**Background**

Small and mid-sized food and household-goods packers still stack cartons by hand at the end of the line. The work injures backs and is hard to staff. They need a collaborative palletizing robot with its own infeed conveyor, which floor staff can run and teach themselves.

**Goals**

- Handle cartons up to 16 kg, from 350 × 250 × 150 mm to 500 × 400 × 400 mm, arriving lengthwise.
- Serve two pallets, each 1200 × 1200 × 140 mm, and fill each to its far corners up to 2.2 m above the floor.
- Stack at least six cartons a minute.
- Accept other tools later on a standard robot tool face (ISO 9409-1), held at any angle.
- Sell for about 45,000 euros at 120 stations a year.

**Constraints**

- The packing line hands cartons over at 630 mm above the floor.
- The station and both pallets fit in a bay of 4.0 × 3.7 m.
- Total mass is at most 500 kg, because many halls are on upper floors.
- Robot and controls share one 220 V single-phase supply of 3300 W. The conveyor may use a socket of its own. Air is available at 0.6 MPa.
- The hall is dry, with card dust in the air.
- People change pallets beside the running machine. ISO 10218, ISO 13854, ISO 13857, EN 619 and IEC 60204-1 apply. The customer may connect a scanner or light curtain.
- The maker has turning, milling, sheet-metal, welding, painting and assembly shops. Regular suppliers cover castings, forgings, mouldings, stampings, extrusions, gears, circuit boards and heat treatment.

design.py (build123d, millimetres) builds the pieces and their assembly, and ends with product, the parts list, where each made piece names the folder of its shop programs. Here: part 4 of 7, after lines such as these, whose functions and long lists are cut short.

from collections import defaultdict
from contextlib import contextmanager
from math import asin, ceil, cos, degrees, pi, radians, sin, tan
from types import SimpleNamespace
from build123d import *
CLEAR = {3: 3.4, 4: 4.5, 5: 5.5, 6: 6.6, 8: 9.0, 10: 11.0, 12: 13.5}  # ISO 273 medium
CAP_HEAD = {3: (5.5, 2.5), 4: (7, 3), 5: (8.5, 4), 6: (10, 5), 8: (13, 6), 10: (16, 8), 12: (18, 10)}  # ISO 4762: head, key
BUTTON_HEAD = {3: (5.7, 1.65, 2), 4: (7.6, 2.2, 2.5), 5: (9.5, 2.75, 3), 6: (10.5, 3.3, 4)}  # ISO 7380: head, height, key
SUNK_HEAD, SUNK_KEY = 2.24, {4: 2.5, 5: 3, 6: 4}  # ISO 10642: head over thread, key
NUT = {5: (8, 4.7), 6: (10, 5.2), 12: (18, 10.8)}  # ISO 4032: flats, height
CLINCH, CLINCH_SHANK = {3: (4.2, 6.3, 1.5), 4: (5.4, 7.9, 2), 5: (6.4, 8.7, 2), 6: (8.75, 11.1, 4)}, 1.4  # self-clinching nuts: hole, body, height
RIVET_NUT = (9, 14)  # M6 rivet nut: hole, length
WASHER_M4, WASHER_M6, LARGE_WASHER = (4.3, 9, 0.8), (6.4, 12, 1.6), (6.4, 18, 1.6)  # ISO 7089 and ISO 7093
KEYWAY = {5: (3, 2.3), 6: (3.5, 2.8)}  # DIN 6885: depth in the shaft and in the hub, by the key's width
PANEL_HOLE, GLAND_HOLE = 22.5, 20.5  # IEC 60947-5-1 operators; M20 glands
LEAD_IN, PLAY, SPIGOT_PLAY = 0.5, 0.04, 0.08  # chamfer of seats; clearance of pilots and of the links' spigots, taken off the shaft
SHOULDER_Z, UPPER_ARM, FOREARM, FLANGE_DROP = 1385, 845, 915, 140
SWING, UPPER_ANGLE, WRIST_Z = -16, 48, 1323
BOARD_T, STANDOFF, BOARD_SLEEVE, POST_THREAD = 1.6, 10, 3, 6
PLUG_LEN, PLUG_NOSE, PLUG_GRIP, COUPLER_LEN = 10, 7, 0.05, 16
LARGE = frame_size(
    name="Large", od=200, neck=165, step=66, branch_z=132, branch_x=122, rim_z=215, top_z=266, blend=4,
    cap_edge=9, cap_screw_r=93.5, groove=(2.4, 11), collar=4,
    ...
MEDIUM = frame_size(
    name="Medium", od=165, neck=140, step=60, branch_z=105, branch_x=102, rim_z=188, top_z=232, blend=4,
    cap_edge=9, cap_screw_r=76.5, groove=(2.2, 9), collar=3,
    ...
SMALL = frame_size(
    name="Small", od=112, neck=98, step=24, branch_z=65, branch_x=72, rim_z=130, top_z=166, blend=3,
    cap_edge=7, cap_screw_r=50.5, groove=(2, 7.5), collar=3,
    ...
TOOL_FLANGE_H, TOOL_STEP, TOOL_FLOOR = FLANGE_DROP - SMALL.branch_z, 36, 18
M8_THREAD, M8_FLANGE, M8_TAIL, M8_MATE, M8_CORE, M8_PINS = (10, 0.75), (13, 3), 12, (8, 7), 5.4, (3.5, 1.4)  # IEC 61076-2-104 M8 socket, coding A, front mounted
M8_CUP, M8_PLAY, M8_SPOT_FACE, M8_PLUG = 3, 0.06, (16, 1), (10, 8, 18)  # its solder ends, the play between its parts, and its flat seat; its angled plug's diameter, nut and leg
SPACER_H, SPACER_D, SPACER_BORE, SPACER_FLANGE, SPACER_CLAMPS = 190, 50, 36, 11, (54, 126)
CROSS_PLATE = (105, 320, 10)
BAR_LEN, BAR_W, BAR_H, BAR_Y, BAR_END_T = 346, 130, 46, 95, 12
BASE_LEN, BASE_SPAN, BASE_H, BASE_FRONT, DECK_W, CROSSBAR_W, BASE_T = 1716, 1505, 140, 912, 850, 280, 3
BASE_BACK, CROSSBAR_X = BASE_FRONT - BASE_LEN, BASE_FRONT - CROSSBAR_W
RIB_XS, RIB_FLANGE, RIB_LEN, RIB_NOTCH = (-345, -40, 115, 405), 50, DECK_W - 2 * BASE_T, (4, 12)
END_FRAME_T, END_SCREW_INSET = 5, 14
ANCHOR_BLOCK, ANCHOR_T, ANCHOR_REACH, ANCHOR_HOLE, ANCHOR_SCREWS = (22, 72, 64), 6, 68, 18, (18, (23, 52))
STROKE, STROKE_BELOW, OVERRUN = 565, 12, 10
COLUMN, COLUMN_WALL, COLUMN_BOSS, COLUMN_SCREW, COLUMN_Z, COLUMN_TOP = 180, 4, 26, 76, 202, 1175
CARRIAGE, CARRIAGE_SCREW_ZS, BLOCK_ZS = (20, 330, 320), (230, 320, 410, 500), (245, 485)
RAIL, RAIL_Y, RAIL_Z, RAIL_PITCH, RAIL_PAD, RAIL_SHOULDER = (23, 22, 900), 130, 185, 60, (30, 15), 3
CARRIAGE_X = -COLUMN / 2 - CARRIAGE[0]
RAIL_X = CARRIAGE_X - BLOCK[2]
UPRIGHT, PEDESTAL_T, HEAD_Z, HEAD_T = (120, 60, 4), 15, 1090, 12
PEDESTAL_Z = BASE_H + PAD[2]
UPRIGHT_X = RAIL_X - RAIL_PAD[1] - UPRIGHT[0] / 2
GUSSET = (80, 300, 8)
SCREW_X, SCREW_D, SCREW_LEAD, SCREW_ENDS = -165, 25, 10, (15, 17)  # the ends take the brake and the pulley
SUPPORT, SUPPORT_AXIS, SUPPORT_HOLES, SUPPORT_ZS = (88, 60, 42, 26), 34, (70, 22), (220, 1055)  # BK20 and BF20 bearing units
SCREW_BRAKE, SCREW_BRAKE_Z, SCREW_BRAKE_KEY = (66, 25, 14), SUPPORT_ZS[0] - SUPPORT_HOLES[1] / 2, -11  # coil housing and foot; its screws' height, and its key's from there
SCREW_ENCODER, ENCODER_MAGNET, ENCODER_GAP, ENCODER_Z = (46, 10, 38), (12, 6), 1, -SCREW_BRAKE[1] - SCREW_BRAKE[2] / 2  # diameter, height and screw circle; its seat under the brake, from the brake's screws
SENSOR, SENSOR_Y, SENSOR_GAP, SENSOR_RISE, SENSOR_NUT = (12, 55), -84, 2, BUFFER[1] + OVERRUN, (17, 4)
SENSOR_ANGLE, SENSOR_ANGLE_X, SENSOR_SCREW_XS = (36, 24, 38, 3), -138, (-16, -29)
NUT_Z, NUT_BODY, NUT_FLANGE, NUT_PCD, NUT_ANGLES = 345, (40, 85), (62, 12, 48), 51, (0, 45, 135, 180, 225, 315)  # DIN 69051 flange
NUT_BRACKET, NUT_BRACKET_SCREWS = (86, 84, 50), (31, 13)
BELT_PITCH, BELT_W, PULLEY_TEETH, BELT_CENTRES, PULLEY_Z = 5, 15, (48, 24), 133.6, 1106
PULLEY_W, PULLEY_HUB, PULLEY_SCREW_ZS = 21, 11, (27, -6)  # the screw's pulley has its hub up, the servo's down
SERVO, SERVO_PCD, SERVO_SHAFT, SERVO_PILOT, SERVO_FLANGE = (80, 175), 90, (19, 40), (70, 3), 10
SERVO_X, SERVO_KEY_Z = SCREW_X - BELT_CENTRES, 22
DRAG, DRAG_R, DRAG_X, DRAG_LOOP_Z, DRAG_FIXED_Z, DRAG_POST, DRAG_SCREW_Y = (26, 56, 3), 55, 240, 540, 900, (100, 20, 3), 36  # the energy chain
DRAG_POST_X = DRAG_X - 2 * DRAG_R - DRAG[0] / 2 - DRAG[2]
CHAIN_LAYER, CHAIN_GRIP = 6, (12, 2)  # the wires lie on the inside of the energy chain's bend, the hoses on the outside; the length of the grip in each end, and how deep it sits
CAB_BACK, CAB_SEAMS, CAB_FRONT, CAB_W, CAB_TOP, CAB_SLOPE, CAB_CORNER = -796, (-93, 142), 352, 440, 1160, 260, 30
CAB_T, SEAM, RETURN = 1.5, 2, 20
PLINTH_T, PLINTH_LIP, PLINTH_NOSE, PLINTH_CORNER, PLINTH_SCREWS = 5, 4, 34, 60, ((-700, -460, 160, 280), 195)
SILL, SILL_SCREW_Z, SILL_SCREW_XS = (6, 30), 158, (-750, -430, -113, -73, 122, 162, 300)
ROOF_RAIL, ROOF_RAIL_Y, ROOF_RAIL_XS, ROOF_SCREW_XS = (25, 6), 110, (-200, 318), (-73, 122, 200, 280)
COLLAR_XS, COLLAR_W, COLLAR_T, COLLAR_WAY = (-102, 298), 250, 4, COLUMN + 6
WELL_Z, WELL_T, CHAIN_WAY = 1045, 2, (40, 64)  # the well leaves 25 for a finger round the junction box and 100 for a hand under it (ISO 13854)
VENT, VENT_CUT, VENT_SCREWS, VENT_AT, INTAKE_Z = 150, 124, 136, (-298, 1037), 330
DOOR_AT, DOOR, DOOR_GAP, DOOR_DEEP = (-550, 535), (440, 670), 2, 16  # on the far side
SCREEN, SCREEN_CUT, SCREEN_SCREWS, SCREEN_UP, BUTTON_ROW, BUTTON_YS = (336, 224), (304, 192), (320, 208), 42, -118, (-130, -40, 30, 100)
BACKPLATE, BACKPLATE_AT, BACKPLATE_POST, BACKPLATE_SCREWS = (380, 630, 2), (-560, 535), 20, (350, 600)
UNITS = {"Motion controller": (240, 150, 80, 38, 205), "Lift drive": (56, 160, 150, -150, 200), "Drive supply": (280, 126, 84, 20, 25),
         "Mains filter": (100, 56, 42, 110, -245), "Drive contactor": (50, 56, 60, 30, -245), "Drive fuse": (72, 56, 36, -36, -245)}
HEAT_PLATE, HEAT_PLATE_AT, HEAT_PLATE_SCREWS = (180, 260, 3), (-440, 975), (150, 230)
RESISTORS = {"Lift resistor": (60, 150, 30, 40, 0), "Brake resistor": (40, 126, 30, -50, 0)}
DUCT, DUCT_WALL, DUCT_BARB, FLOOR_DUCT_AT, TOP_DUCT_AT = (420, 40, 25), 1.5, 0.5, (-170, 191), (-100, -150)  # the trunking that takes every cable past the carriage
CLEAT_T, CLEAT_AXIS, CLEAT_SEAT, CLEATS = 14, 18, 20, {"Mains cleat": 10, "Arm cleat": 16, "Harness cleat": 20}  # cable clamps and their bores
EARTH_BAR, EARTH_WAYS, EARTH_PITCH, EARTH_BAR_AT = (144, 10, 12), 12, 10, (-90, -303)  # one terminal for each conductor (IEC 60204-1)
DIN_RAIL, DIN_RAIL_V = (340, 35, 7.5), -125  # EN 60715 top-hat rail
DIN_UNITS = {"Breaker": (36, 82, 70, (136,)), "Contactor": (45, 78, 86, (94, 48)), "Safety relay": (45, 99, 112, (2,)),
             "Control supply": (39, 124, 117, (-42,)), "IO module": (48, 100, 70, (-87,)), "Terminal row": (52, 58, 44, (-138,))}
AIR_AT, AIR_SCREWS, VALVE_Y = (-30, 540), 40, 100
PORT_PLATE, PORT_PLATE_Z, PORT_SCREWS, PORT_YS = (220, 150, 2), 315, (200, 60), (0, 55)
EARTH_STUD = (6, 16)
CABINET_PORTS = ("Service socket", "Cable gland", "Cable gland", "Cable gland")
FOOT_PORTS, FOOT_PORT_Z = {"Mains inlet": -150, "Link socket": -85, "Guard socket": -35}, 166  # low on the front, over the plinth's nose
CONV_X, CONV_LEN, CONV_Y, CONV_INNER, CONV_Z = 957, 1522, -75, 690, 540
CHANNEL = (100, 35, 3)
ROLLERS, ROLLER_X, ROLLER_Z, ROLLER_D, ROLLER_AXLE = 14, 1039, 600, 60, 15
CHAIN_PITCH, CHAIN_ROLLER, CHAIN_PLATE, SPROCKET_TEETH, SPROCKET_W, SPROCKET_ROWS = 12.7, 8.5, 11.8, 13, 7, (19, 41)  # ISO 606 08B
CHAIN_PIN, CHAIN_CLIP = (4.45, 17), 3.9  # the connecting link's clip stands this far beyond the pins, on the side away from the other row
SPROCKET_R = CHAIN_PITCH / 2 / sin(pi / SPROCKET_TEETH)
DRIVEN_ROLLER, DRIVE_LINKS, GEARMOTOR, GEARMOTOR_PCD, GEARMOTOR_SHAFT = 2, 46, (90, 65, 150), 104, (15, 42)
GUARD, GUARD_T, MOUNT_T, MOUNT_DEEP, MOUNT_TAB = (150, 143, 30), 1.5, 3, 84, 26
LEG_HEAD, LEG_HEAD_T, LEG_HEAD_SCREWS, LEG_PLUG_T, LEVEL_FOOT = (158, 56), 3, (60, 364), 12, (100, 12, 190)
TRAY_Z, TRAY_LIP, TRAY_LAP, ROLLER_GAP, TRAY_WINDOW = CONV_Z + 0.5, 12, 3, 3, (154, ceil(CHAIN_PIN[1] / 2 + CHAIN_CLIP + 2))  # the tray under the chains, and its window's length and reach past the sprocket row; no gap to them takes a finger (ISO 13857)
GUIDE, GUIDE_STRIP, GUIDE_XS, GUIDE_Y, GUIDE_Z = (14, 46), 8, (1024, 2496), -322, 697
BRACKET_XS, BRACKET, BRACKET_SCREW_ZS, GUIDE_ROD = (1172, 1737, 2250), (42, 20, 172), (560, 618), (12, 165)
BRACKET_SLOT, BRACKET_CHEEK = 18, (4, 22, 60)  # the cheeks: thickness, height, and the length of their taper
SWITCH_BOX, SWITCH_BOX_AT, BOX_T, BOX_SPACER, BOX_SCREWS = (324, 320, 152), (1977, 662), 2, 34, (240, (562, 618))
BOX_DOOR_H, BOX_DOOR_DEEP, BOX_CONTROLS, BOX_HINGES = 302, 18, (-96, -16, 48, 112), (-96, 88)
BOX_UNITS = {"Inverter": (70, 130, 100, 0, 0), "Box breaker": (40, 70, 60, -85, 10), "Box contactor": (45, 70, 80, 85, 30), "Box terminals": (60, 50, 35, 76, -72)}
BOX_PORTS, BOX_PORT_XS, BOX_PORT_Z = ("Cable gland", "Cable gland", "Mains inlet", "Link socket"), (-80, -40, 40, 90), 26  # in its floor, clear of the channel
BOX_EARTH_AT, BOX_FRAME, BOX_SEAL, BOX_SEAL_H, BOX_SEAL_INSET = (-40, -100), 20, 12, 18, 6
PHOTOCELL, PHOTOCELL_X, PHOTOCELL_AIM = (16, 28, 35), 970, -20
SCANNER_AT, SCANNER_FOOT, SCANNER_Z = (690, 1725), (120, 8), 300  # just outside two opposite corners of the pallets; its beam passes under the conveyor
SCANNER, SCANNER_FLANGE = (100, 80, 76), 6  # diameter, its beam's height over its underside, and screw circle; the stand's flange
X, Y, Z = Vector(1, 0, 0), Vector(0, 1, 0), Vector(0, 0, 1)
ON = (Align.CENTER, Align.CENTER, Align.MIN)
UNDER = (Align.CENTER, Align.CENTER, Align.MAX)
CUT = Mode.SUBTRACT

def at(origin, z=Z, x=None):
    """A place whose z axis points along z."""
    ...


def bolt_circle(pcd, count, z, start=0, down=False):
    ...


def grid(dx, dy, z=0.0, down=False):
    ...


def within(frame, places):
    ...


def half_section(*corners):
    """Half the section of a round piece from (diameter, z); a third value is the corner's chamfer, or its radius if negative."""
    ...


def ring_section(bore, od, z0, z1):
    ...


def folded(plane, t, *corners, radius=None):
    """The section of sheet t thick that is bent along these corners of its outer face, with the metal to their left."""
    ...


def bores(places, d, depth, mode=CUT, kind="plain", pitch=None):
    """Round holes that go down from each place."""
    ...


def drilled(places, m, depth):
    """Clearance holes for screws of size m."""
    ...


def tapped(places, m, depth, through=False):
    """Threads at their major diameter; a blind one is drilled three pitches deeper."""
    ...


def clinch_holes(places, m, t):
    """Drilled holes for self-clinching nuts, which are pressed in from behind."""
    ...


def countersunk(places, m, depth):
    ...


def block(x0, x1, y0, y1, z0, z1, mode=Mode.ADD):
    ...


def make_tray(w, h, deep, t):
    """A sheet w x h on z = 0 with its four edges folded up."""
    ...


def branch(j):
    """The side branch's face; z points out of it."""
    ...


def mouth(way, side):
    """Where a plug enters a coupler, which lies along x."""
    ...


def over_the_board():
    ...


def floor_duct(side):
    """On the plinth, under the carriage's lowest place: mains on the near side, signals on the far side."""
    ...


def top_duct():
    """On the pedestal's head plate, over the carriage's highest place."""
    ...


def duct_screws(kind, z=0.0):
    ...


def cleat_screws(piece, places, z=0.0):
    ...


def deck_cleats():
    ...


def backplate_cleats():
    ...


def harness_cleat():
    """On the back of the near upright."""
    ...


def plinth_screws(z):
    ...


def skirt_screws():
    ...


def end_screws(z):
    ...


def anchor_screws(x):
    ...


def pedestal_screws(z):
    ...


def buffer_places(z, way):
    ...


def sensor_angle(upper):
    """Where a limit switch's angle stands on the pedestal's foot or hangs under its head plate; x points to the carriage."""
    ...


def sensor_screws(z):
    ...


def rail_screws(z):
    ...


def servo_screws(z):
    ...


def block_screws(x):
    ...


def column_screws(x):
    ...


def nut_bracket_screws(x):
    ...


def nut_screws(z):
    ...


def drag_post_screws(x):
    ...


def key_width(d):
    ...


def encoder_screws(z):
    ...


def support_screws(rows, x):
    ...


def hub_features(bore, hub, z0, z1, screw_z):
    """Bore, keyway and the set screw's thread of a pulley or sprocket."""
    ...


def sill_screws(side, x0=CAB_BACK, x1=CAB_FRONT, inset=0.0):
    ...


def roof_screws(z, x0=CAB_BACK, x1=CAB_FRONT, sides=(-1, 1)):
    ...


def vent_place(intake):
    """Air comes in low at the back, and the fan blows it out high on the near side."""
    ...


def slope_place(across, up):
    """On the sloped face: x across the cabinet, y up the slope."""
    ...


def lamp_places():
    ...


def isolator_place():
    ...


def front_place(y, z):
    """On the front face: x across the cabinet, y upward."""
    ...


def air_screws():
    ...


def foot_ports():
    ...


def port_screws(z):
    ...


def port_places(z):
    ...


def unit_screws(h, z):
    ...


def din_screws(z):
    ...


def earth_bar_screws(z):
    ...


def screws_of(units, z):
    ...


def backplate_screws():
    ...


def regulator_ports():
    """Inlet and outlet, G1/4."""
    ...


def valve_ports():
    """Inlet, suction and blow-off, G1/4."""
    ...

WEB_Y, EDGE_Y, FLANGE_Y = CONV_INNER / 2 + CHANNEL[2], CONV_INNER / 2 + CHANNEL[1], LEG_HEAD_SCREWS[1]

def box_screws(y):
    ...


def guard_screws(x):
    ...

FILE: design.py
def make_guard():
    w, h, deep = GUARD[0] / 2, *GUARD[1:]
    y, low, top = -EDGE_Y, CONV_Z - h, CONV_Z - 2 * MOUNT_T - 1
    with BuildPart() as guard:
        extrude(folded(Plane.XY.offset(low + 3.5), GUARD_T, (-w, y + deep), (-w, y), (w, y), (w, y + deep)), top - low - 3.5, dir=Z)
        extrude(folded(Plane.YZ, GUARD_T, (y, top), (y, low), (y + MOUNT_DEEP, low)), w - 3.5, both=True)
        drilled(guard_screws(w), 4, GUARD_T)
    return guard.part


def guide_strip_screws(z, way):
    return [at((x, 0, z), way) for x in (GUIDE_XS[0] + 60, sum(GUIDE_XS) / 2 + 60, GUIDE_XS[1] - 60)]


def guide_section():
    """The side guide's aluminium profile, with two shallow grooves in each face."""
    with BuildSketch() as section:
        RectangleRounded(*GUIDE, 1)
        with GridLocations(GUIDE[0], 19, 2, 2):
            RectangleRounded(4, 5, 1, mode=CUT)
    return section.sketch


def make_guide():
    with BuildPart() as guide:
        extrude(Plane.YZ.offset(GUIDE_XS[0]) * guide_section(), GUIDE_XS[1] - GUIDE_XS[0])
        tapped([at((x, -GUIDE[0] / 2, 0), -Y) for x in BRACKET_XS], 8, GUIDE[0], through=True)
        tapped(guide_strip_screws(GUIDE[1] / 2, Z) + guide_strip_screws(-GUIDE[1] / 2, -Z), 4, 10)
    return guide.part


def make_guide_strip():
    """The blue wear strip along each edge of the guide."""
    with BuildPart() as strip:
        block(*GUIDE_XS, -GUIDE[0] / 2 - 1, GUIDE[0] / 2 + 1, 0, GUIDE_STRIP)
        countersunk(guide_strip_screws(GUIDE_STRIP, Z), 4, GUIDE_STRIP)
    return strip.part


def make_guide_bracket():
    """z = 0 lies on the channel's web, y is upward from the rod's axis; a knob goes in from the side or the top."""
    (w, t, h), (cheek, rise, taper) = BRACKET, BRACKET_CHEEK
    stand = CHANNEL[1]
    feet = [at((0, z - GUIDE_Z, stand + t)) for z in BRACKET_SCREW_ZS]
    with BuildPart() as bracket:
        block(-w / 2, w / 2, 21 - h, 21, stand, stand + t)
        fillet(bracket.edges().filter_by(Axis.Z), 4)
        for side in (-1, 1):
            with BuildSketch(Plane.YZ.offset(side * (w - cheek) / 2)):
                Polygon((25 - h, stand + t), (17, stand + t), (17, stand + t + rise), (25 - h + taper, stand + t + rise), align=None)
            extrude(amount=cheek / 2, both=True)
        bores(feet, 16, stand + t, Mode.ADD)
        drilled(feet, 6, stand + t)
        with BuildSketch(Plane.XY.offset(stand)):
            with Locations(*[(0, foot.position.Y + way * BRACKET_SLOT / 2) for foot, way in zip(feet, (1, -1))]):
                SlotCenterToCenter(BRACKET_SLOT, CLEAR[6], rotation=90)
        extrude(amount=t, mode=CUT)
        bores([at((0, 0, stand + t))], GUIDE_ROD[0] + 0.1, t)
        bores([at((w / 2, 0, stand + t / 2), X), at((0, 21, stand + t / 2), Y)], 8, w / 2)
    return bracket.part


def make_guide_rod():
    with BuildPart() as rod:
        revolve(half_section((0, -11), (8, -11, 1), (8, 0), (GUIDE_ROD[0], 0), (GUIDE_ROD[0], GUIDE_ROD[1], 1), (0, GUIDE_ROD[1])), Axis.Z)
    return rod.part


def make_star_knob():
    """Its stud's tip is z = 0."""
    with BuildPart() as knob:
        revolve(half_section((0, 0), (8, 0, 1), (8, 20), (20, 20), (20, 36), (46, 40, -2), (46, 52, -5), (0, 52)), Axis.Z)
        with PolarLocations(28, 5):
            Cylinder(9, 120, mode=CUT)
    return knob.part


def make_levelling_foot():
    od, m, h = LEVEL_FOOT
    with BuildPart() as foot:
        revolve(half_section((0, 0), (od, 0), (od, 4), (34, 17), (22, 19), (22, 32), (m, 32), (m, h, 1), (0, h)), Axis.Z)
    return foot.part


def sprocket_outline(turn):
    """Thirteen teeth, with a roller's seat at that angle from the top."""
    with BuildSketch() as teeth:
        Circle(SPROCKET_R + 2.5)
        with PolarLocations(SPROCKET_R, SPROCKET_TEETH, 90 + turn):
            Circle(CHAIN_ROLLER / 2 + 0.03, mode=CUT)
            Polygon((-1.6, -3.95), (4, -6.3), (4, 6.3), (-1.6, 3.95), align=None, mode=CUT)
    return teeth.sketch


def make_roller():
    """Tube and double sprocket; z = 0 is the near web's inner face, and the roller lies toward -z."""
    head = SPROCKET_ROWS[1] + 14
    with BuildPart() as roller:
        revolve(half_section((ROLLER_AXLE + 0.1, -4), (36, -4), (36, -head), (ROLLER_D, -head, 1), (ROLLER_D, 4 - CONV_INNER, 1), (ROLLER_AXLE + 0.1, 4 - CONV_INNER), (ROLLER_AXLE + 0.1, 18 - CONV_INNER),
                             (ROLLER_D - 3, 18 - CONV_INNER), (ROLLER_D - 3, -head - 10), (ROLLER_AXLE + 0.1, -head - 10)), Axis.Z)
        for row, z in enumerate(SPROCKET_ROWS):
            extrude(Pos(0, 0, -z) * sprocket_outline(row * 180 / SPROCKET_TEETH), SPROCKET_W / 2, both=True)
        Hole(ROLLER_AXLE / 2 + 0.05)
    return roller.part


def make_roller_axle():
    with BuildPart() as axle:
        revolve(ring_section(0, ROLLER_AXLE, -CONV_INNER, 0), Axis.Z)
        for z in (-3.9, 3.9 - CONV_INNER):
            revolve(ring_section(0, ROLLER_AXLE + 4, z, round(z / CONV_INNER) * CONV_INNER), Axis.Z)
        bores([at((0, 0, 0)), at((0, 0, -CONV_INNER), -Z)], 8, 17)
    return axle.part


def make_chain(*centres):
    """A closed roller chain, clockwise round equal sprockets; its side plates are drawn as two bands."""
    points = [Vector(*centre) for centre in centres]
    runs = [(a, b, Z.cross(b - a).normalized()) for a, b in zip(points, points[1:] + points[:1])]
    pins, ahead = [], 0.0
    for (a, b, out), (_, _, after) in zip(runs, runs[1:] + runs[:1]):
        straight, wrap = (b - a).length / CHAIN_PITCH, out.get_angle(after) / 360 * SPROCKET_TEETH
        while ahead < straight + wrap - 0.01:
            pins.append(a + (b - a) * (ahead / straight) + out * SPROCKET_R if ahead < straight else b + out.rotate(Axis.Z, (straight - ahead) * 360 / SPROCKET_TEETH) * SPROCKET_R)
            ahead += 1
        ahead -= straight + wrap
    with BuildSketch() as band:
        for r, mode in ((SPROCKET_R + CHAIN_PLATE / 2, Mode.ADD), (SPROCKET_R - CHAIN_PLATE / 2, CUT)):
            with BuildLine():
                for (a, b, out), (_, _, after) in zip(runs, runs[1:] + runs[:1]):
                    Line(a + out * r, b + out * r)
                    TangentArc(b + out * r, b + after * r, tangent=b - a)
            make_face(mode=mode)
    with BuildPart() as chain:
        for side in (-1, 1):
            extrude(Pos(0, 0, side * 5.5) * band.sketch, 1.5, both=True)
        with Locations(*pins):
            Cylinder(CHAIN_ROLLER / 2, 8)
            Cylinder(CHAIN_PIN[0] / 2, CHAIN_PIN[1])
    return chain.part


def make_drive_sprocket():
    with BuildPart() as sprocket:
        extrude(sprocket_outline(0), SPROCKET_W / 2, both=True)
        Cylinder(15, 24, align=UNDER)
        hub_features(GEARMOTOR_SHAFT[0], 30, -24, SPROCKET_W / 2, -16)
    return sprocket.part


def make_gearmotor():
    w, gearbox, motor = GEARMOTOR
    with BuildPart() as unit:
        Box(w, w, gearbox, align=UNDER)
        fillet(unit.edges().filter_by(Axis.Z), 6)
        Cylinder(w / 2 - 1, gearbox + motor, align=UNDER)
        block(w / 2 - 6, w / 2 + 26, -25, 25, -gearbox - 70, -gearbox - 15)  # terminal box
        bores([at((0, 0, 0))], GEARMOTOR_SHAFT[0] + 0.1, 30)
        drilled(bolt_circle(GEARMOTOR_PCD, 4, 0, 45), 6, gearbox)
    return unit.part


def switch_box_place():
    """The middle of the box's back; z points toward its door, y upward."""
    return at((SWITCH_BOX_AT[0], -WEB_Y - BOX_SPACER, SWITCH_BOX_AT[1]), -Y)


def box_controls():
    return [at((x, SWITCH_BOX[1] / 2, SWITCH_BOX[2] / 2 + 10), Y) for x in BOX_CONTROLS]


def box_glands():
    return [at((x, -SWITCH_BOX[1] / 2, BOX_PORT_Z), -Y) for x in BOX_PORT_XS]


def clasp_screws(x):
    return [at((-x, -10, SWITCH_BOX[2] + dz), -X) for dz in (-45, 8)]


def box_nuts():
    """The places of the M4 nuts in the box's back."""
    return screws_of(BOX_UNITS, BOX_T) + within(Pos(BOX_EARTH_AT), earth_bar_screws(BOX_T))


def make_switch_box():
    """Back and sides; top, floor and frame are welded into it all round."""
    w, h, deep = SWITCH_BOX
    with BuildPart() as box:
        extrude(folded(Plane.XZ, BOX_T, (-w / 2, deep), (-w / 2, 0), (w / 2, 0), (w / 2, deep)), h / 2, both=True)
        drilled(within(switch_box_place().inverse(), box_screws(WEB_Y + BOX_SPACER + BOX_T)), 6, BOX_T)
        clinch_holes(box_nuts(), 4, BOX_T)
        clinch_holes(clasp_screws(w / 2)[:1], 3, BOX_T)
    return box.part


def make_box_top():
    """It carries the controls, and its front edge is the lintel over the door."""
    w, h, deep = SWITCH_BOX
    front = deep + BOX_DOOR_DEEP
    with BuildPart() as top:
        extrude(folded(Plane.YZ, BOX_T, (h / 2, BOX_T), (h / 2, front), (BOX_DOOR_H - h / 2 + 3, front)), w / 2 - BOX_T, both=True)
        fillet(top.edges().filter_by(Axis.Y).group_by(Axis.Z)[0], BOX_T)
        bores(box_controls(), PANEL_HOLE, BOX_T)
    return top.part


def make_box_floor():
    w, h, deep = SWITCH_BOX
    with BuildPart() as floor:
        block(BOX_T - w / 2, w / 2 - BOX_T, -h / 2, BOX_T - h / 2, BOX_T, deep)
        fillet(floor.edges().filter_by(Axis.Y).group_by(Axis.Z)[0], BOX_T)
        bores(box_glands(), GLAND_HOLE, BOX_T)
    return floor.part


def make_box_frame():
    """Lies flush in the box's mouth, where the door's seal bears on it."""
    w, h, _ = SWITCH_BOX
    with BuildPart() as frame:
        with BuildSketch():
            Rectangle(w - 2 * BOX_T, h - 2 * BOX_T)
            with Locations((0, (BOX_DOOR_H - h) / 2)):
                RectangleRounded(w - 2 * (BOX_T + BOX_FRAME), BOX_DOOR_H - 2 * (BOX_T + BOX_FRAME), 8, mode=CUT)
        extrude(amount=-BOX_T)
    return frame.part


def make_box_seal():
    """A hollow profile round the door's inside; the door squeezes it by 2. It is drawn solid and at its free height."""
    w, h = SWITCH_BOX[0] - 2 * BOX_SEAL_INSET, BOX_DOOR_H - 2 * BOX_SEAL_INSET
    with BuildPart() as seal:
        with BuildSketch():
            RectangleRounded(w, h, BOX_SEAL + 8)
            RectangleRounded(w - 2 * BOX_SEAL, h - 2 * BOX_SEAL, 8, mode=CUT)
        extrude(amount=BOX_SEAL_H)
    return seal.part


def box_door_place():
    return at((0, (BOX_DOOR_H - SWITCH_BOX[1]) / 2, SWITCH_BOX[2] + BOX_DOOR_DEEP), -Z)


def make_box_door():
    with BuildPart() as door:
        add(make_tray(SWITCH_BOX[0], BOX_DOOR_H, BOX_DOOR_DEEP, BOX_T))
        clinch_holes(within(box_door_place().inverse(), clasp_screws(SWITCH_BOX[0] / 2)[1:]), 3, BOX_T)
    return door.part


def make_weld_hinge(upper):
    """Half a lift-off hinge about y; the lower half has the pin and lies on the box, the upper one on the door."""
    side = 1 if upper else -1
    with BuildPart() as half:
        with Locations(at((0, 0, 0), Y * side)):
            Cylinder(6, 22, align=ON)
        block(-7, -2, 0, side * 22, 0, side * 13)
        with Locations(at((0, 0, 0), Y)):
            Cylinder(3.05, 17, align=ON, mode=CUT) if upper else Cylinder(3, 16, align=ON)
    return half.part


def make_clasp():
    """The black clasp is screwed to box and door, so that the door opens only with a hexagon key."""
    with BuildPart() as clasp:
        with BuildSketch():
            SlotCenterToCenter(60, 30)
        extrude(amount=4)
        Box(30, 24, 10, align=ON)
        drilled([at((x, 0, 4)) for x in (-26.5, 26.5)], 3, 4)
    return clasp.part


def scanner_screws(z):
    return bolt_circle(SCANNER[2], 3, z, down=True)


def make_scanner_stand():
    """A tube with a foot for the floor and a flange for the scanner."""
    (w, t), top = SCANNER_FOOT, SCANNER_Z - SCANNER[1]
    low = top - SCANNER_FLANGE
    with BuildPart() as stand:
        Box(w, w, t, align=ON)
        revolve(half_section((44, t), (50, t), (50, low), (SCANNER[0], low), (SCANNER[0], top), (44, top)), Axis.Z)
        drilled(grid(w - 24, w - 24, t), 10, t)  # M10 floor anchors
        drilled(scanner_screws(low), 5, SCANNER_FLANGE)
    return stand.part


def make_scanner():
    """z = 0 is its underside; it looks out through the waist."""
    d, beam, _ = SCANNER
    with BuildPart() as scanner:
        revolve(half_section((0, 0), (d, 0, 4), (d, beam - 20), (d - 24, beam - 20), (d - 24, beam + 20), (d, beam + 20), (d, beam + 40, 4), (0, beam + 40)), Axis.Z)
        bores(scanner_screws(0), 5, 12)
    return scanner.part


def make_photocell():
    """Diffuse sensor; its lens looks along +y."""
    w, length, h = PHOTOCELL
    with BuildPart() as cell:
        Box(w, length, h, align=ON)
        fillet(cell.edges().filter_by(Axis.Z), 3)
        bores([at((0, length / 2, h - 9), Y)], 10, 1)
        drilled([at((0, 0, h))], 4, h)
    return cell.part


# ---------------------------------------------------------------- standard parts
def hex_socket(flats, top, depth):
    with BuildSketch(Plane.XY.offset(top - depth)) as socket:
        RegularPolygon(flats / 2, 6, major_radius=False)
    extrude(socket.sketch, depth, mode=CUT)


def make_cap_screw(m, length):
    head, key = CAP_HEAD[m]
    with BuildPart() as screw:
        revolve(half_section((0, -length), (m, -length, m / 10), (m, 0), (head, 0), (head, m, m / 10), (0, m)), Axis.Z)
        hex_socket(key, m, 0.55 * m)
    return screw.part


def make_button_screw(m, length):
    head, h, key = BUTTON_HEAD[m]
    with BuildPart() as screw:
        revolve(half_section((0, -length), (m, -length, m / 10), (m, 0), (head, 0), (head, h / 5), (head * 0.75, h * 0.8, -h), (key * 1.3, h), (0, h)), Axis.Z)
        hex_socket(key, h, 0.7 * h)
    return screw.part


def make_sunk_screw(m, length):
    with BuildPart() as screw:
        revolve(half_section((0, -length), (m, -length, m / 10), (m, -(SUNK_HEAD - 1) * m / 2), (SUNK_HEAD * m, 0), (0, 0)), Axis.Z)
        hex_socket(SUNK_KEY[m], 0, 0.45 * m)
    return screw.part


def make_set_screw(m, length):
    with BuildPart() as screw:
        revolve(half_section((0, -length), (m, -length, m / 6), (m, 0), (0, 0)), Axis.Z)
        hex_socket(m / 2, 0, m / 2)
    return screw.part


def make_dowel(d, length):
    with BuildPart() as dowel:
        revolve(half_section((0, 0), (d, 0, d / 10), (d, length, d / 10), (0, length)), Axis.Z)
    return dowel.part


def make_tool_socket():
    """The shell of the M8 socket for the gripper's vacuum switches; its flange seals on z = 0."""
    (d, _), (flange, t), bore = M8_THREAD, M8_FLANGE, M8_MATE[0]
    with BuildPart() as socket:
        revolve(half_section((bore, -M8_TAIL), (d, -M8_TAIL), (d, 0), (flange, 0), (flange, t, 0.4), (bore, t)), Axis.Z)
    return socket.part


def make_tool_socket_insert():
    (bore, deep), (pcd, contact), face = M8_MATE, M8_PINS, M8_FLANGE[1]
    with BuildPart() as insert:
        revolve(half_section((0, -M8_TAIL), (bore - M8_PLAY, -M8_TAIL), (bore - M8_PLAY, face - deep), (M8_CORE, face - deep), (M8_CORE, face - 0.5), (0, face - 0.5)), Axis.Z)
        bores(bolt_circle(pcd, 4, face, 45), contact + M8_PLAY, face + M8_TAIL)
        with Locations((0, M8_CORE / 2, face)):
            Box(0.9, 0.7, deep, align=UNDER, mode=CUT)  # the coding's keyway
    return insert.part


def make_tool_socket_contacts():
    """Four sleeves, each with a solder cup behind the insert."""
    (pcd, d), front, back = M8_PINS, M8_FLANGE[1] - 0.8, -M8_TAIL - M8_CUP
    with BuildPart() as contacts:
        bores(bolt_circle(pcd, 4, front, 45), d, front - back, Mode.ADD)
        bores(bolt_circle(pcd, 4, front, 45), 1.04, M8_MATE[1])
        bores(bolt_circle(pcd, 4, back, 45, down=True), 1.04, M8_CUP - 0.8)
    return contacts.part


def make_tool_plug():
    """Angled, and moulded onto the leads of both vacuum switches; z = 0 is the socket's face. Its coupling nut is drawn as part of it."""
    (bore, deep), (d, nut, leg) = M8_MATE, M8_PLUG
    with BuildPart() as plug:
        revolve(half_section((0, 0), (M8_CORE + 0.2, 0), (M8_CORE + 0.2, 1 - deep), (bore, 1 - deep, LEAD_IN), (bore, 0), (d, 0), (d, nut - 1, LEAD_IN), (bore, nut - 1), (bore, nut + d / 2), (0, nut + d / 2)), Axis.Z)
        with Locations(at((0, d / 2, nut + d / 2), Y)):
            Cylinder(d / 2, leg + d / 2, align=UNDER)
    return plug.part


def make_clinch_nut(m):
    """z = 0 lies on the sheet's back; the knurl and undercut that the sheet flows into are drawn as a tight shank."""
    hole, body, h = CLINCH[m]
    with BuildPart() as nut:
        revolve(half_section((m, -CLINCH_SHANK), (hole + 0.04, -CLINCH_SHANK), (hole + 0.04, 0), (body, 0), (body, h, 0.3), (m, h)), Axis.Z)
    return nut.part


def make_rivet_nut():
    """Flush with the tube's face at z = 0; the bulge that setting raises behind the wall is left off."""
    hole, length = RIVET_NUT
    with BuildPart() as nut:
        revolve(half_section((6, -length), (hole + 0.04, -length, 0.5), (hole + 0.04, 0), (7, 0), (7, -6), (6, -6)), Axis.Z)
    return nut.part


def make_earth_stud():
    """A weld stud; the washer and nut that clamp its lead's lug are drawn as part of it."""
    m, length = EARTH_STUD
    with BuildPart() as stud:
        revolve(half_section((0, 0), (12, 0), (12, 4), (m, 4), (m, length, 0.6), (0, length)), Axis.Z)
        with BuildSketch(Plane.XY.offset(4)):
            RegularPolygon(NUT[m][0] / 2, 6, major_radius=False)
        extrude(amount=NUT[m][1])
    return stud.part


def make_nut(m, flats, height):
    with BuildPart() as nut:
        with BuildSketch():
            RegularPolygon(flats / 2, 6, major_radius=False)
            Circle(m / 2, mode=CUT)
        extrude(amount=height)
    return nut.part


# ---------------------------------------------------------------- the arm's pose
SIDEWAYS, OUTWARD = Y.rotate(Axis.Z, SWING), X.rotate(Axis.Z, SWING)
FORE_ANGLE = degrees(asin((WRIST_Z - SHOULDER_Z - UPPER_ARM * sin(radians(UPPER_ANGLE))) / FOREARM))
ALONG_UPPER, ALONG_FORE = (OUTWARD * cos(radians(angle)) + Z * sin(radians(angle)) for angle in (UPPER_ANGLE, FORE_ANGLE))
FOOT = Pos(0, 0, SHOULDER_Z - LARGE.branch_z)
J1 = at(FOOT.position, Z, SIDEWAYS)
J2 = at((J1 * branch(LARGE)).position, SIDEWAYS, ALONG_UPPER)
J3 = at(J2.position + SIDEWAYS * (LARGE.branch_z - MEDIUM.branch_z) + ALONG_UPPER * UPPER_ARM, SIDEWAYS, -ALONG_UPPER)
J4 = at(J3.position - SIDEWAYS * MEDIUM.branch_x + ALONG_FORE * MEDIUM.branch_z, -ALONG_FORE, SIDEWAYS)
J5 = at(J4.position + ALONG_FORE * (FOREARM - MEDIUM.branch_z) + SIDEWAYS * SMALL.branch_z, -SIDEWAYS, -ALONG_FORE)
J6 = at(J5.position + SIDEWAYS * SMALL.branch_x - Z * SMALL.branch_z, Z, -SIDEWAYS)
TOOL = Pos(J6.position)
TOOL_FACE_AT = TOOL * Pos(0, 0, -TOOL_FLANGE_H)
GRIPPER = TOOL_FACE_AT * Pos(0, 0, -SPACER_H - CROSS_PLATE[2] - BAR_H)
CONVEYOR = Pos(0, CONV_Y, 0)
ELBOW_BEND = UPPER_ANGLE - FORE_ANGLE


def joint(name, j, frame, output, body, out_body, limits):
    """A rotary axis: its housing's place and link, and those of its output flange."""
    return SimpleNamespace(name=name, j=j, frame=frame, output=output, body=body, out_body=out_body, limits=limits, rotor=f"{name} rotor", up=frame.z_axis.direction)


# Each range is the joint's own; with the conduit fitted and near the cabinet, the controller's limits are narrower
AXES = (joint("J1", LARGE, J1, FOOT, "shoulder", "column", (-360 - SWING, 360 - SWING)),
        joint("J2", LARGE, J2, J1 * branch(LARGE), "upper arm", "shoulder", (-360, 360)),
        joint("J3", MEDIUM, J3, J4 * branch(MEDIUM), "upper arm", "elbow", (round(-165 - ELBOW_BEND), round(165 - ELBOW_BEND))),
        joint("J4", MEDIUM, J4, J4, "elbow", "forearm", (-360, 360)),
        joint("J5", SMALL, J5, J6 * branch(SMALL), "forearm", "wrist", (-360, 360)),
        joint("J6", SMALL, J6, TOOL, "wrist", "tool", (-360, 360)))
LINKS = ("column", "shoulder", "upper arm", "elbow", "forearm", "wrist", "tool")

# ---------------------------------------------------------------- where each copy goes, in the order of assembly
PLACES, BODIES, JOINS, COUPLES, DRIVES, STOPS, JOINTS = defaultdict(list), defaultdict(list, frame=[]), [], [], [], [], []
ORDERS = [[]]
# Each painted part that mains could reach has an earth stud of its own
SKIN_Y = CAB_W / 2 - CAB_T
EARTHS = {"deck": at((-420, 0, BASE_H)), "pedestal": at((RIB_XS[0], 0, PEDESTAL_Z + PEDESTAL_T)), "console": at((-335, -SKIN_Y, 280), Y), "door": at((-375, SKIN_Y, 250), -Y),
          "near panel": at((105, -SKIN_Y, 230), Y), "far panel": at((105, SKIN_Y, 230), -Y), "front": at((CAB_FRONT - CAB_T, 140, 230), -X),
          "channel": CONVEYOR * at((1500, 30 - CONV_INNER / 2, TRAY_Z), -Z), "box": CONVEYOR * switch_box_place() * Pos(-85, -68, BOX_T),
          "box door": CONVEYOR * switch_box_place() * box_door_place() * Pos(120, 70, BOX_T)}


def rounded(vector, digits=4):
    return [round(value, digits) for value in vector]


def place(piece, body, *places):
    """Adds copies of a piece to a body, and gives their names."""
    names = [f"{piece}-{len(PLACES[piece]) + k + 1}" for k in range(len(places))]
    PLACES[piece] += places
    BODIES[body] += names
    return names


def step(names, way, travel=320, **how):
    ORDERS[-1].append({"put": names, **(how or {"from": rounded(way, 6), "travel": travel})})
    return names


def put(piece, body, where, way=None, travel=320, **how):
    """One copy, which comes along its own z axis unless a way is given."""
    return step(place(piece, body, where), way or where.z_axis.direction, travel, **how)[0]


def moves(*vectors):
    return {"path": [rounded(vector, 3) for vector in vectors]}


def put_all(piece, body, places, way=None, travel=320, then=()):
    """Copies that don't touch each other; those that come the same way share a step."""
    names, ways = place(piece, body, *places), defaultdict(list)
    for name, where in zip(names, places):
        ways[tuple(rounded(way or where.z_axis.direction, 6))].append(name)
    for direction, alike in ways.items():
        step(alike, direction, travel, **(moves(Vector(direction) * travel, *then) if then else {}))
    return names


def screws(m, length, body, places, kind="Cap screw", then=()):
    """Those of arm, lift and conveyor drive get threadlocker, which is not listed as a join."""
    return put_all(f"{kind} M{m}x{length}", body, places, travel=length + 25, then=then)


def join(how, first, *others):
    JOINS.extend([first, other, how] for other in others)


def clinch(sheet, m, body, places, t):
    join("press", sheet, *put_all(f"Clinch nut M{m}", body, [where * at((0, 0, -t), -Z) for where in places], travel=10))


def earth(name, sheet, body="frame"):
    join("weld", put("Earth stud", body, EARTHS[name], travel=20), sheet)


@contextmanager
def group(name, way, travel=320, **how):
    """What is put inside this is built aside, and then goes in as one."""
    ORDERS.append([])
    yield
    steps = ORDERS.pop()
    ORDERS[-1].append({"group": name, "steps": steps})
    step([f"@{name}"], way, travel, **how)


def hinge(name, on, moves, where, limits=None, **more):
    JOINTS.append({"name": name, "type": "hinge", "on": on, "moves": moves, "at": rounded(where.position), "axis": rounded(where.z_axis.direction, 7), **({"range": list(limits)} if limits else {}), **more})


def lay_base():
    deck = put("Deck", "frame", Location())
    clinch(deck, 6, "frame", plinth_screws(BASE_H) + skirt_screws(), BASE_T)
    clinch(deck, 4, "frame", cleat_screws("Mains cleat", deck_cleats()), BASE_T)
    earth("deck", deck)
    for x in RIB_XS:
        join("weld", deck, put("Base rib", "frame", Pos(x, 0, 0), -Z))
    back = put("Back plate", "frame", at((BASE_BACK + BASE_T, 0, 0), -X, -Y), -X)
    middle = CROSSBAR_X + CROSSBAR_W / 2
    bar = put("Crossbar", "frame", Pos(middle, 0, 0), X)
    join("weld", deck, back, bar, *put_all("Pedestal pad", "frame", [Pos(x, 0, BASE_H) for x in RIB_XS[:2]]))
    post = put("Chain post", "frame", Pos(DRAG_POST_X, 0, BASE_H))
    join("weld", deck, post)
    clinch(post, 5, "frame", within(Pos(DRAG_POST_X, 0, BASE_H), drag_post_screws(0)), DRAG_POST[2])
    ends = [at((middle, side * (BASE_SPAN / 2 - BASE_T), 0), Y * side, X * -side) for side in (-1, 1)]
    join("weld", bar, *put_all("End frame", "frame", [end * Pos(0, 0, -END_FRAME_T) for end in ends]))
    front = [Pos(BASE_FRONT, side * (BASE_SPAN / 2 - ANCHOR_BLOCK[1] / 2 - 8), 0) for side in (-1, 1)]
    rear = [Pos(BASE_BACK, side * (DECK_W / 2 - ANCHOR_BLOCK[1] / 2 - 8), 0) * Rot(0, 0, 180) for side in (-1, 1)]
    join("weld", bar, *put_all("Anchor block", "frame", front))
    join("weld", back, *put_all("Anchor block", "frame", rear))
    for end in ends:
        put("End cap", "frame", end)
        screws(5, 10, "frame", within(end, end_screws(BASE_T)), "Bright screw")
    for anchor in front + rear:
        put("Anchor bracket", "frame", anchor * Pos(ANCHOR_BLOCK[0], 0, 0))
        screws(10, 25, "frame", within(anchor, anchor_screws(ANCHOR_BLOCK[0] + ANCHOR_T)), "Bright cap screw")
    screws(6, 8, "frame", skirt_screws(), "Bright screw")  # they fill the threads for a pallet sensor


def put_key(body, shaft, d, z, length):
    width = key_width(d)
    put(f"Key {width}x{width}x{length}", body, shaft * at((d / 2 - KEYWAY[width][0], 0, z), X, Z), travel=30)


def keyed(piece, body, shaft, z, key, key_z, bore, screw_z, turn=Location()):
    """A pulley or sprocket on its shaft, with key and set screw."""
    put_key(body, shaft * turn, bore, key_z, key)
    name = put(piece, body, shaft * turn * Pos(0, 0, z), travel=60)
    screws(5, 6, body, [shaft * turn * at((0, bore / 2 + 6, z + screw_z), Y)], "Set screw")
    return name


def switch_face(angle):
    return angle * at((CARRIAGE_X - SENSOR_GAP - SENSOR_ANGLE_X, 0, SENSOR_RISE), X)


def lay_limit_switch(angle):
    put("Sensor angle", "frame", angle, X)
    screws(5, 10, "frame", within(angle, sensor_screws(SENSOR_ANGLE[3])), "Button screw")
    with group(f"limit switch {len(PLACES['Limit switch']) + 1}", X, 140):
        put("Limit switch", "frame", switch_face(angle))
        put("Sensor nut", "frame", angle * at((0, 0, SENSOR_RISE), X), travel=40)
    put("Sensor nut", "frame", angle * at((-SENSOR_ANGLE[3], 0, SENSOR_RISE), -X), **moves(X * -34, Y * -SENSOR_Y, X * 200))

def lay_lift():
    floor = PEDESTAL_Z + PEDESTAL_T
    pads = [at((RAIL_X - RAIL_PAD[1], side * RAIL_Y, RAIL_Z), X, Z) for side in (-1, 1)]
    bridges = [at((SCREW_X - SUPPORT_AXIS, 0, z), X, Z) for z in SUPPORT_ZS]
    with group("pedestal", Z, 400):
        foot = put("Pedestal foot", "frame", Pos(0, 0, PEDESTAL_Z))
        uprights = put_all("Upright", "frame", [Pos(UPRIGHT_X, side * RAIL_Y, floor) for side in (-1, 1)])
        join("weld", foot, *uprights)
        for side, upright, pad in zip((-1, 1), uprights, pads):
            join("weld", upright, put("Rail pad", "frame", pad))
            gusset = put("Gusset", "frame", at((UPRIGHT_X - UPRIGHT[0] / 2, side * (RAIL_Y - 18) - GUSSET[2] / 2, floor), Y, -X), -X)
            join("weld", gusset, upright, foot)
        for where in bridges:
            join("weld", put("Bridge", "frame", where), *uprights)
        head = put("Head plate", "frame", Pos(0, 0, HEAD_Z))
        join("weld", head, *uprights)
        earth("pedestal", foot)
    for x, way in zip(RIB_XS, (-X, X)):
        screws(12, 30, "frame", [where for where in pedestal_screws(floor) if where.position.X == x], then=[way * 100, Z * 1100])
    for angle in (sensor_angle(False), sensor_angle(True)):
        lay_limit_switch(angle)
    low = put_all("Buffer", "frame", buffer_places(floor, Z), travel=40)
    high = put_all("Buffer", "frame", buffer_places(HEAD_Z, -Z), travel=40)
    for side, pad in zip((-1, 1), pads):
        rail = pad * Pos(0, 0, RAIL_PAD[1])
        put("Rail", "frame", rail, **moves(X * 40, Y * side * 200))
        screws(6, 25, "frame", within(rail, rail_screws(RAIL[1] - 9)))
        for z in BLOCK_ZS:
            put("Rail block", "column", rail * Pos(z - RAIL_Z, 0, 0), Z, 1000)
    axis = Pos(SCREW_X, 0, 0)
    brake, floating, fixed = (axis * Pos(0, 0, z) for z in (SCREW_BRAKE_Z, SUPPORT_ZS[0] + SUPPORT_HOLES[1] / 2, SUPPORT_ZS[1]))
    with group("screw drive", None, **moves(X * 2, Z * 16, X * 160, Z * 1100)):  # the encoder is lifted over the pedestal's foot
        screw, nut = step(place("Ball screw", "lift screw", axis) + place("Ball nut", "column", axis * Pos(0, 0, NUT_Z)), Z)
        put("Nut bracket", "column", axis * Pos(0, 0, NUT_Z), travel=900)
        screws(6, 25, "column", within(axis * Pos(0, 0, NUT_Z), nut_screws(-NUT_FLANGE[1])))
        join("press", screw, step(place("Floating support", "frame", floating) + place("Floating support rings", "lift screw", floating), -Z, 160)[1])
        put_key("lift screw", brake, SCREW_ENDS[0], SCREW_BRAKE_KEY, 20)
        step(place("Screw brake", "frame", brake) + place("Screw brake disc", "lift screw", brake), -Z, 160)
        seat = brake * Pos(0, 0, ENCODER_Z)
        join("glue", screw, put("Screw encoder magnet", "lift screw", seat * Pos(0, 0, ENCODER_GAP), -Z, 60))
        put("Screw encoder", "frame", seat, -Z, 100)
        screws(3, 16, "frame", within(seat, encoder_screws(-SCREW_ENCODER[1])))
        step(place("Fixed support", "frame", fixed) + place("Fixed support rings", "lift screw", fixed), Z, 160)
        put("Lock nut", "lift screw", fixed * Pos(0, 0, SUPPORT[2] / 2), travel=100)
    for unit, rows in ((floating, (0,)), (fixed, (-SUPPORT_HOLES[1] / 2, SUPPORT_HOLES[1] / 2)), (brake, (0,))):
        screws(8, 60, "frame", within(unit, support_screws(rows, 16)), then=[X * 40, Z * 1100])
    servo = Pos(SERVO_X, 0, HEAD_Z)
    with group("servo", None, **moves(Z * -60, X * -300)):
        motor = step(place("Lift servo", "frame", servo) + place("Lift servo shaft", "lift rotor", servo), Z)
        small = keyed("Servo pulley", "lift rotor", servo, PULLEY_Z - HEAD_Z, 25, SERVO_KEY_Z, SERVO_SHAFT[0], PULLEY_SCREW_ZS[1])
    put_all("Washer M6", "frame", servo_screws(HEAD_Z + HEAD_T), travel=30)
    screws(6, 30, "frame", servo_screws(HEAD_Z + HEAD_T + WASHER_M6[2]))
    put_all("Nut M6", "frame", [where * Rot(180, 0, 0) for where in servo_screws(HEAD_Z - SERVO_FLANGE)], travel=200, then=[X * -200])
    big = keyed("Screw pulley", "lift screw", axis, PULLEY_Z, 25, PULLEY_Z + 16, SCREW_ENDS[1], PULLEY_SCREW_ZS[0])
    belt = put("Belt", "frame", axis * Pos(0, 0, PULLEY_Z + 3), in_place="wound")  # it is endless, and slides onto the large pulley with the servo slack
    with group("mast", -Y, 500):
        put("Column", "column", Pos(0, 0, COLUMN_Z))
        carriage = put("Carriage", "column", Pos(CARRIAGE_X, 0, COLUMN_Z), -X)
        screws(8, 25, "column", column_screws(CARRIAGE_X + 8.5))
    screws(8, 30, "column", block_screws(-COLUMN / 2))
    screws(8, 100, "column", nut_bracket_screws(CARRIAGE_X - NUT_BRACKET[0]))
    top = STROKE - STROKE_BELOW
    JOINTS.append({"name": "lift", "type": "slide", "on": "frame", "moves": "column", "at": [RAIL_X, 0, BLOCK_ZS[0]], "axis": [0, 0, 1], "range": [-STROKE_BELOW, top]})
    hinge("lift screw", "frame", "lift screw", fixed)
    hinge("lift rotor", "frame", "lift rotor", servo)
    STOPS.extend([{"joint": "lift", "at": -STROKE_BELOW, "between": [carriage, low[0]]}, {"joint": "lift", "at": top, "between": [carriage, high[0]]}])
    COUPLES.extend([{"follows": "lift screw", "drive": "lift", "ratio": -360 / SCREW_LEAD, "between": [screw, nut], "unit": True},
                    {"follows": "lift rotor", "drive": "lift screw", "between": [small, big], "belt": belt}])
    DRIVES.append({"joint": "lift", "by": motor, "rated": 3400, "peak": 10000, "speed": 210, "brake": True})  # 3.2 N m x 2 to 1 on a lead of 10, at 85 %


def backplate_place():
    return at((BACKPLATE_AT[0], -CAB_W / 2 + CAB_T + BACKPLATE_POST + BACKPLATE[2], BACKPLATE_AT[1]), Y, -X)


def heat_plate_place():
    """x is upward."""
    return at((HEAT_PLATE_AT[0], SKIN_Y - BACKPLATE_POST - HEAT_PLATE[2], HEAT_PLATE_AT[1]), -Y, Z)


def operator(piece, where, t=CAB_T, back="Contact block", **way_behind):
    name = put(piece, "frame", where, travel=60)
    put(back, "frame", where * at((0, 0, -t), -Z), travel=30, **way_behind)
    return name


def from_behind(where, pitch):
    return within(where, grid(*pitch, -CAB_T, down=True))


def cleats(piece, body, places):
    put_all(piece, body, places, travel=80)
    screws(4, 25, body, cleat_screws(piece, places, CLEAT_SEAT))


def chain_end(piece, body, where, way, turn):
    """An end bracket of the energy chain, with its grip."""
    with group(piece.lower(), way):
        join("press", put(piece, body, where), put("Chain grip", body, where * Pos(0, 0, -CHAIN_GRIP[0] / 2 - CHAIN_GRIP[1]) * Rot(0, turn, 0), Z, 30))


def plug_in(body, where, ways, piece):
    """Both plugs of each of these ways, into the newest copy of the piece, from the lowest up."""
    for size, way in reversed(ways.items()):
        join("press", f"{piece}-{len(PLACES[piece])}", *put_all(f"{size} plug", body, [where * mouth(way, side) for side in (-1, 1)], travel=PLUG_NOSE + 1, then=[where.z_axis.direction * 100]))


def coupler_place(axis):
    return axis.frame * Pos(0, 0, axis.j.board_z + BOARD_T) * over_the_board()


def lay_cabinet():
    with group("plinth", Z, 1200):
        plinth = put("Plinth", "frame", Pos(0, 0, BASE_H))
        join("weld", plinth, *put_all("Sill", "frame", [Pos(0, y, BASE_H + PLINTH_T) for y in (CAB_T - CAB_W / 2, CAB_W / 2 - CAB_T - SILL[0])]))  # in stitches on the inside, clear of the ducts
    screws(6, 12, "frame", plinth_screws(BASE_H + PLINTH_T))
    for where, kind in ((floor_duct(-1), "floor"), (floor_duct(1), "floor"), (top_duct(), "top")):
        duct = put("Cable duct", "frame", where, travel=40)
        screws(4, 6, "frame", within(where, duct_screws(kind, DUCT_WALL)), "Button screw")
        join("snap", put("Cable duct lid", "frame", where, travel=40), duct)
    cleats("Mains cleat", "frame", deck_cleats())
    cleats("Harness cleat", "frame", [harness_cleat()])
    chain_end("Chain fixed end", "frame", Pos(DRAG_X - 2 * DRAG_R, 0, DRAG_FIXED_Z), X, 180)
    screws(5, 10, "frame", within(Pos(DRAG_POST_X, 0, BASE_H), drag_post_screws(DRAG[2] + 2)))
    plate = backplate_place()
    with group("console", Z, 1200):
        wrap = put("Console wrap", "frame", Location())
        near, far = put("Console near side", "frame", Location(), -Y), put("Console far side", "frame", Location(), Y)
        join("weld", wrap, near, far, *put_all("Roof rail", "frame", [Pos(0, side * ROOF_RAIL_Y, CAB_TOP - CAB_T) for side in (-1, 1)], -Z, 100))
        join("weld", far, put("Door stop", "frame", Pos(DOOR_AT[0] - DOOR[0] / 2 - DOOR_GAP, CAB_W / 2 - CAB_T, DOOR_AT[1]), -Y, 60))
        join("weld", near, *put_all("Weld post", "frame", within(plate, grid(*BACKPLATE_SCREWS, -BACKPLATE[2] - BACKPLATE_POST)), travel=60))
        earth("console", near)
        lay_resistors(far)
        for intake in (False, True):
            step(place("Vent", "frame", vent_place(intake)) + ([] if intake else place("Fan", "frame", vent_place(intake))), vent_place(intake).z_axis.direction, 100)
            screws(4, 8, "frame", from_behind(vent_place(intake), (VENT_SCREWS, VENT_SCREWS)))
        join("glue", *step(place("Touch screen", "frame", slope_place(0, SCREEN_UP)) + place("Screen glass", "frame", slope_place(0, SCREEN_UP) * Pos(0, 0, 8)), Z - X, 100))
        screws(4, 8, "frame", from_behind(slope_place(0, SCREEN_UP), SCREEN_SCREWS))
        for piece, y in zip(("Stop button", "Start button", "Halt button", "Reset button"), BUTTON_YS):
            operator(piece, slope_place(y, BUTTON_ROW))
        for where in lamp_places():
            operator("Pallet lamp", where, back="Lamp block")
        isolator(isolator_place(), CAB_T)
        lay_electrics()
        lay_door()
    for side in (-1, 1):
        screws(5, 8, "frame", sill_screws(side, x1=CAB_SEAMS[0]), "Button screw")
    for side, name in ((-1, "near panel"), (1, "far panel")):
        with group(name, Y * side):
            earth(name, put("Middle panel", "frame", Pos(sum(CAB_SEAMS) / 2, 0, 0) * Rot(0, 0, 90 + 90 * side)))
        screws(5, 8, "frame", sill_screws(side, *CAB_SEAMS), "Button screw")
    with group("front", X, 500):
        cover = put("Front cover", "frame", Location())
        join("weld", cover, put("Front lid", "frame", Pos(0, 0, CAB_TOP - CAB_T)))
        earth("front", cover)
        regulator, valve = front_place(*AIR_AT), front_place(VALVE_Y, AIR_AT[1])
        step(place("Filter regulator", "frame", regulator) + place("Regulator knob", "frame", regulator * at((0, 36, 38), Y)), X)
        put("Air valve", "frame", valve)
        air_in, air_out = within(regulator, regulator_ports())
        put("Air elbow", "frame", at(air_in.position, -Y, X + Z), travel=20)
        put_all("Air fitting", "frame", [air_out, *within(valve, valve_ports())], travel=20)
        screws(5, 10, "frame", [where * at((0, 0, -CAB_T), -Z) for where in air_screws()])
        ports = front_place(0, PORT_PLATE_Z)
        put("Port plate", "frame", ports)
        fastened(5, 12, "frame", within(ports, port_screws(PORT_PLATE[2])), PORT_PLATE[2] + CAB_T, "Button screw")
        for piece, where in zip(CABINET_PORTS, within(ports, port_places(PORT_PLATE[2]))):
            operator(piece, where, PORT_PLATE[2], "Gland nut")
        for piece, where in zip(FOOT_PORTS, foot_ports()):
            operator(piece, where, CAB_T, "Gland nut")
    for side in (-1, 1):
        screws(5, 8, "frame", sill_screws(side, CAB_SEAMS[1]), "Button screw")
    with group("collar", Z):
        well = put("Well", "frame", Location())
        join("weld", well, put("Well end", "frame", at((COLLAR_XS[1] - WELL_T, 0, WELL_Z), X, Y)), put("Collar", "frame", Pos(0, 0, CAB_TOP)))
    screws(5, 12, "frame", roof_screws(CAB_TOP + COLLAR_T), "Button screw")


def earth_bar(where):
    put("Earth bar", "frame", where)
    screws(4, 16, "frame", within(where, earth_bar_screws(EARTH_BAR[2])), "Button screw")


def lay_units(plate, units, screw_length):
    for piece, (_, h, _, u, v) in units.items():
        put(piece, "frame", plate * Pos(u, v))
        screws(4, screw_length, "frame", within(plate * Pos(u, v), unit_screws(h, 2)), "Button screw")


def lay_resistors(wall):
    plate, t = heat_plate_place(), HEAT_PLATE[2]
    join("weld", wall, *put_all("Weld post", "frame", within(plate, grid(*HEAT_PLATE_SCREWS, -t - BACKPLATE_POST)), travel=60))
    with group("resistors", None, **moves(Y * -100, Z * -1000)):
        clinch(put("Resistor plate", "frame", plate), 4, "frame", within(plate, screws_of(RESISTORS, 0)), t)
        lay_units(plate, RESISTORS, 8)
    screws(6, 12, "frame", within(plate, grid(*HEAT_PLATE_SCREWS)))


def lay_electrics():
    plate = backplate_place()
    with group("electrics", Y, 600):
        clinch(put("Backplate", "frame", plate), 4, "frame", within(plate, backplate_screws()), BACKPLATE[2])
        rail = put("Top-hat rail", "frame", plate * Pos(0, DIN_RAIL_V))
        screws(4, 6, "frame", within(plate, din_screws(1)), "Button screw")
        earth_bar(plate * Pos(EARTH_BAR_AT))
        cleats("Mains cleat", "frame", within(plate, backplate_cleats()))
        for piece, (*_, us) in DIN_UNITS.items():
            for u in us:
                join("snap", put(piece, "frame", plate * Pos(u, DIN_RAIL_V)), rail)
        lay_units(plate, UNITS, 6)
    screws(6, 12, "frame", within(plate, grid(*BACKPLATE_SCREWS)))


def isolator(where, t, **way_behind):
    step(place("Isolator", "frame", where) + place("Isolator knob", "frame", where), where.z_axis.direction, 60)
    put("Isolator body", "frame", where * at((0, 0, -t), -Z), travel=30, **way_behind)


def fastened(m, length, body, places, grip, kind):
    """Screws with a nut behind."""
    screws(m, length, body, places, kind)
    put_all(f"Nut M{m}", body, [where * at((0, 0, -grip), -Z) for where in places], travel=20)
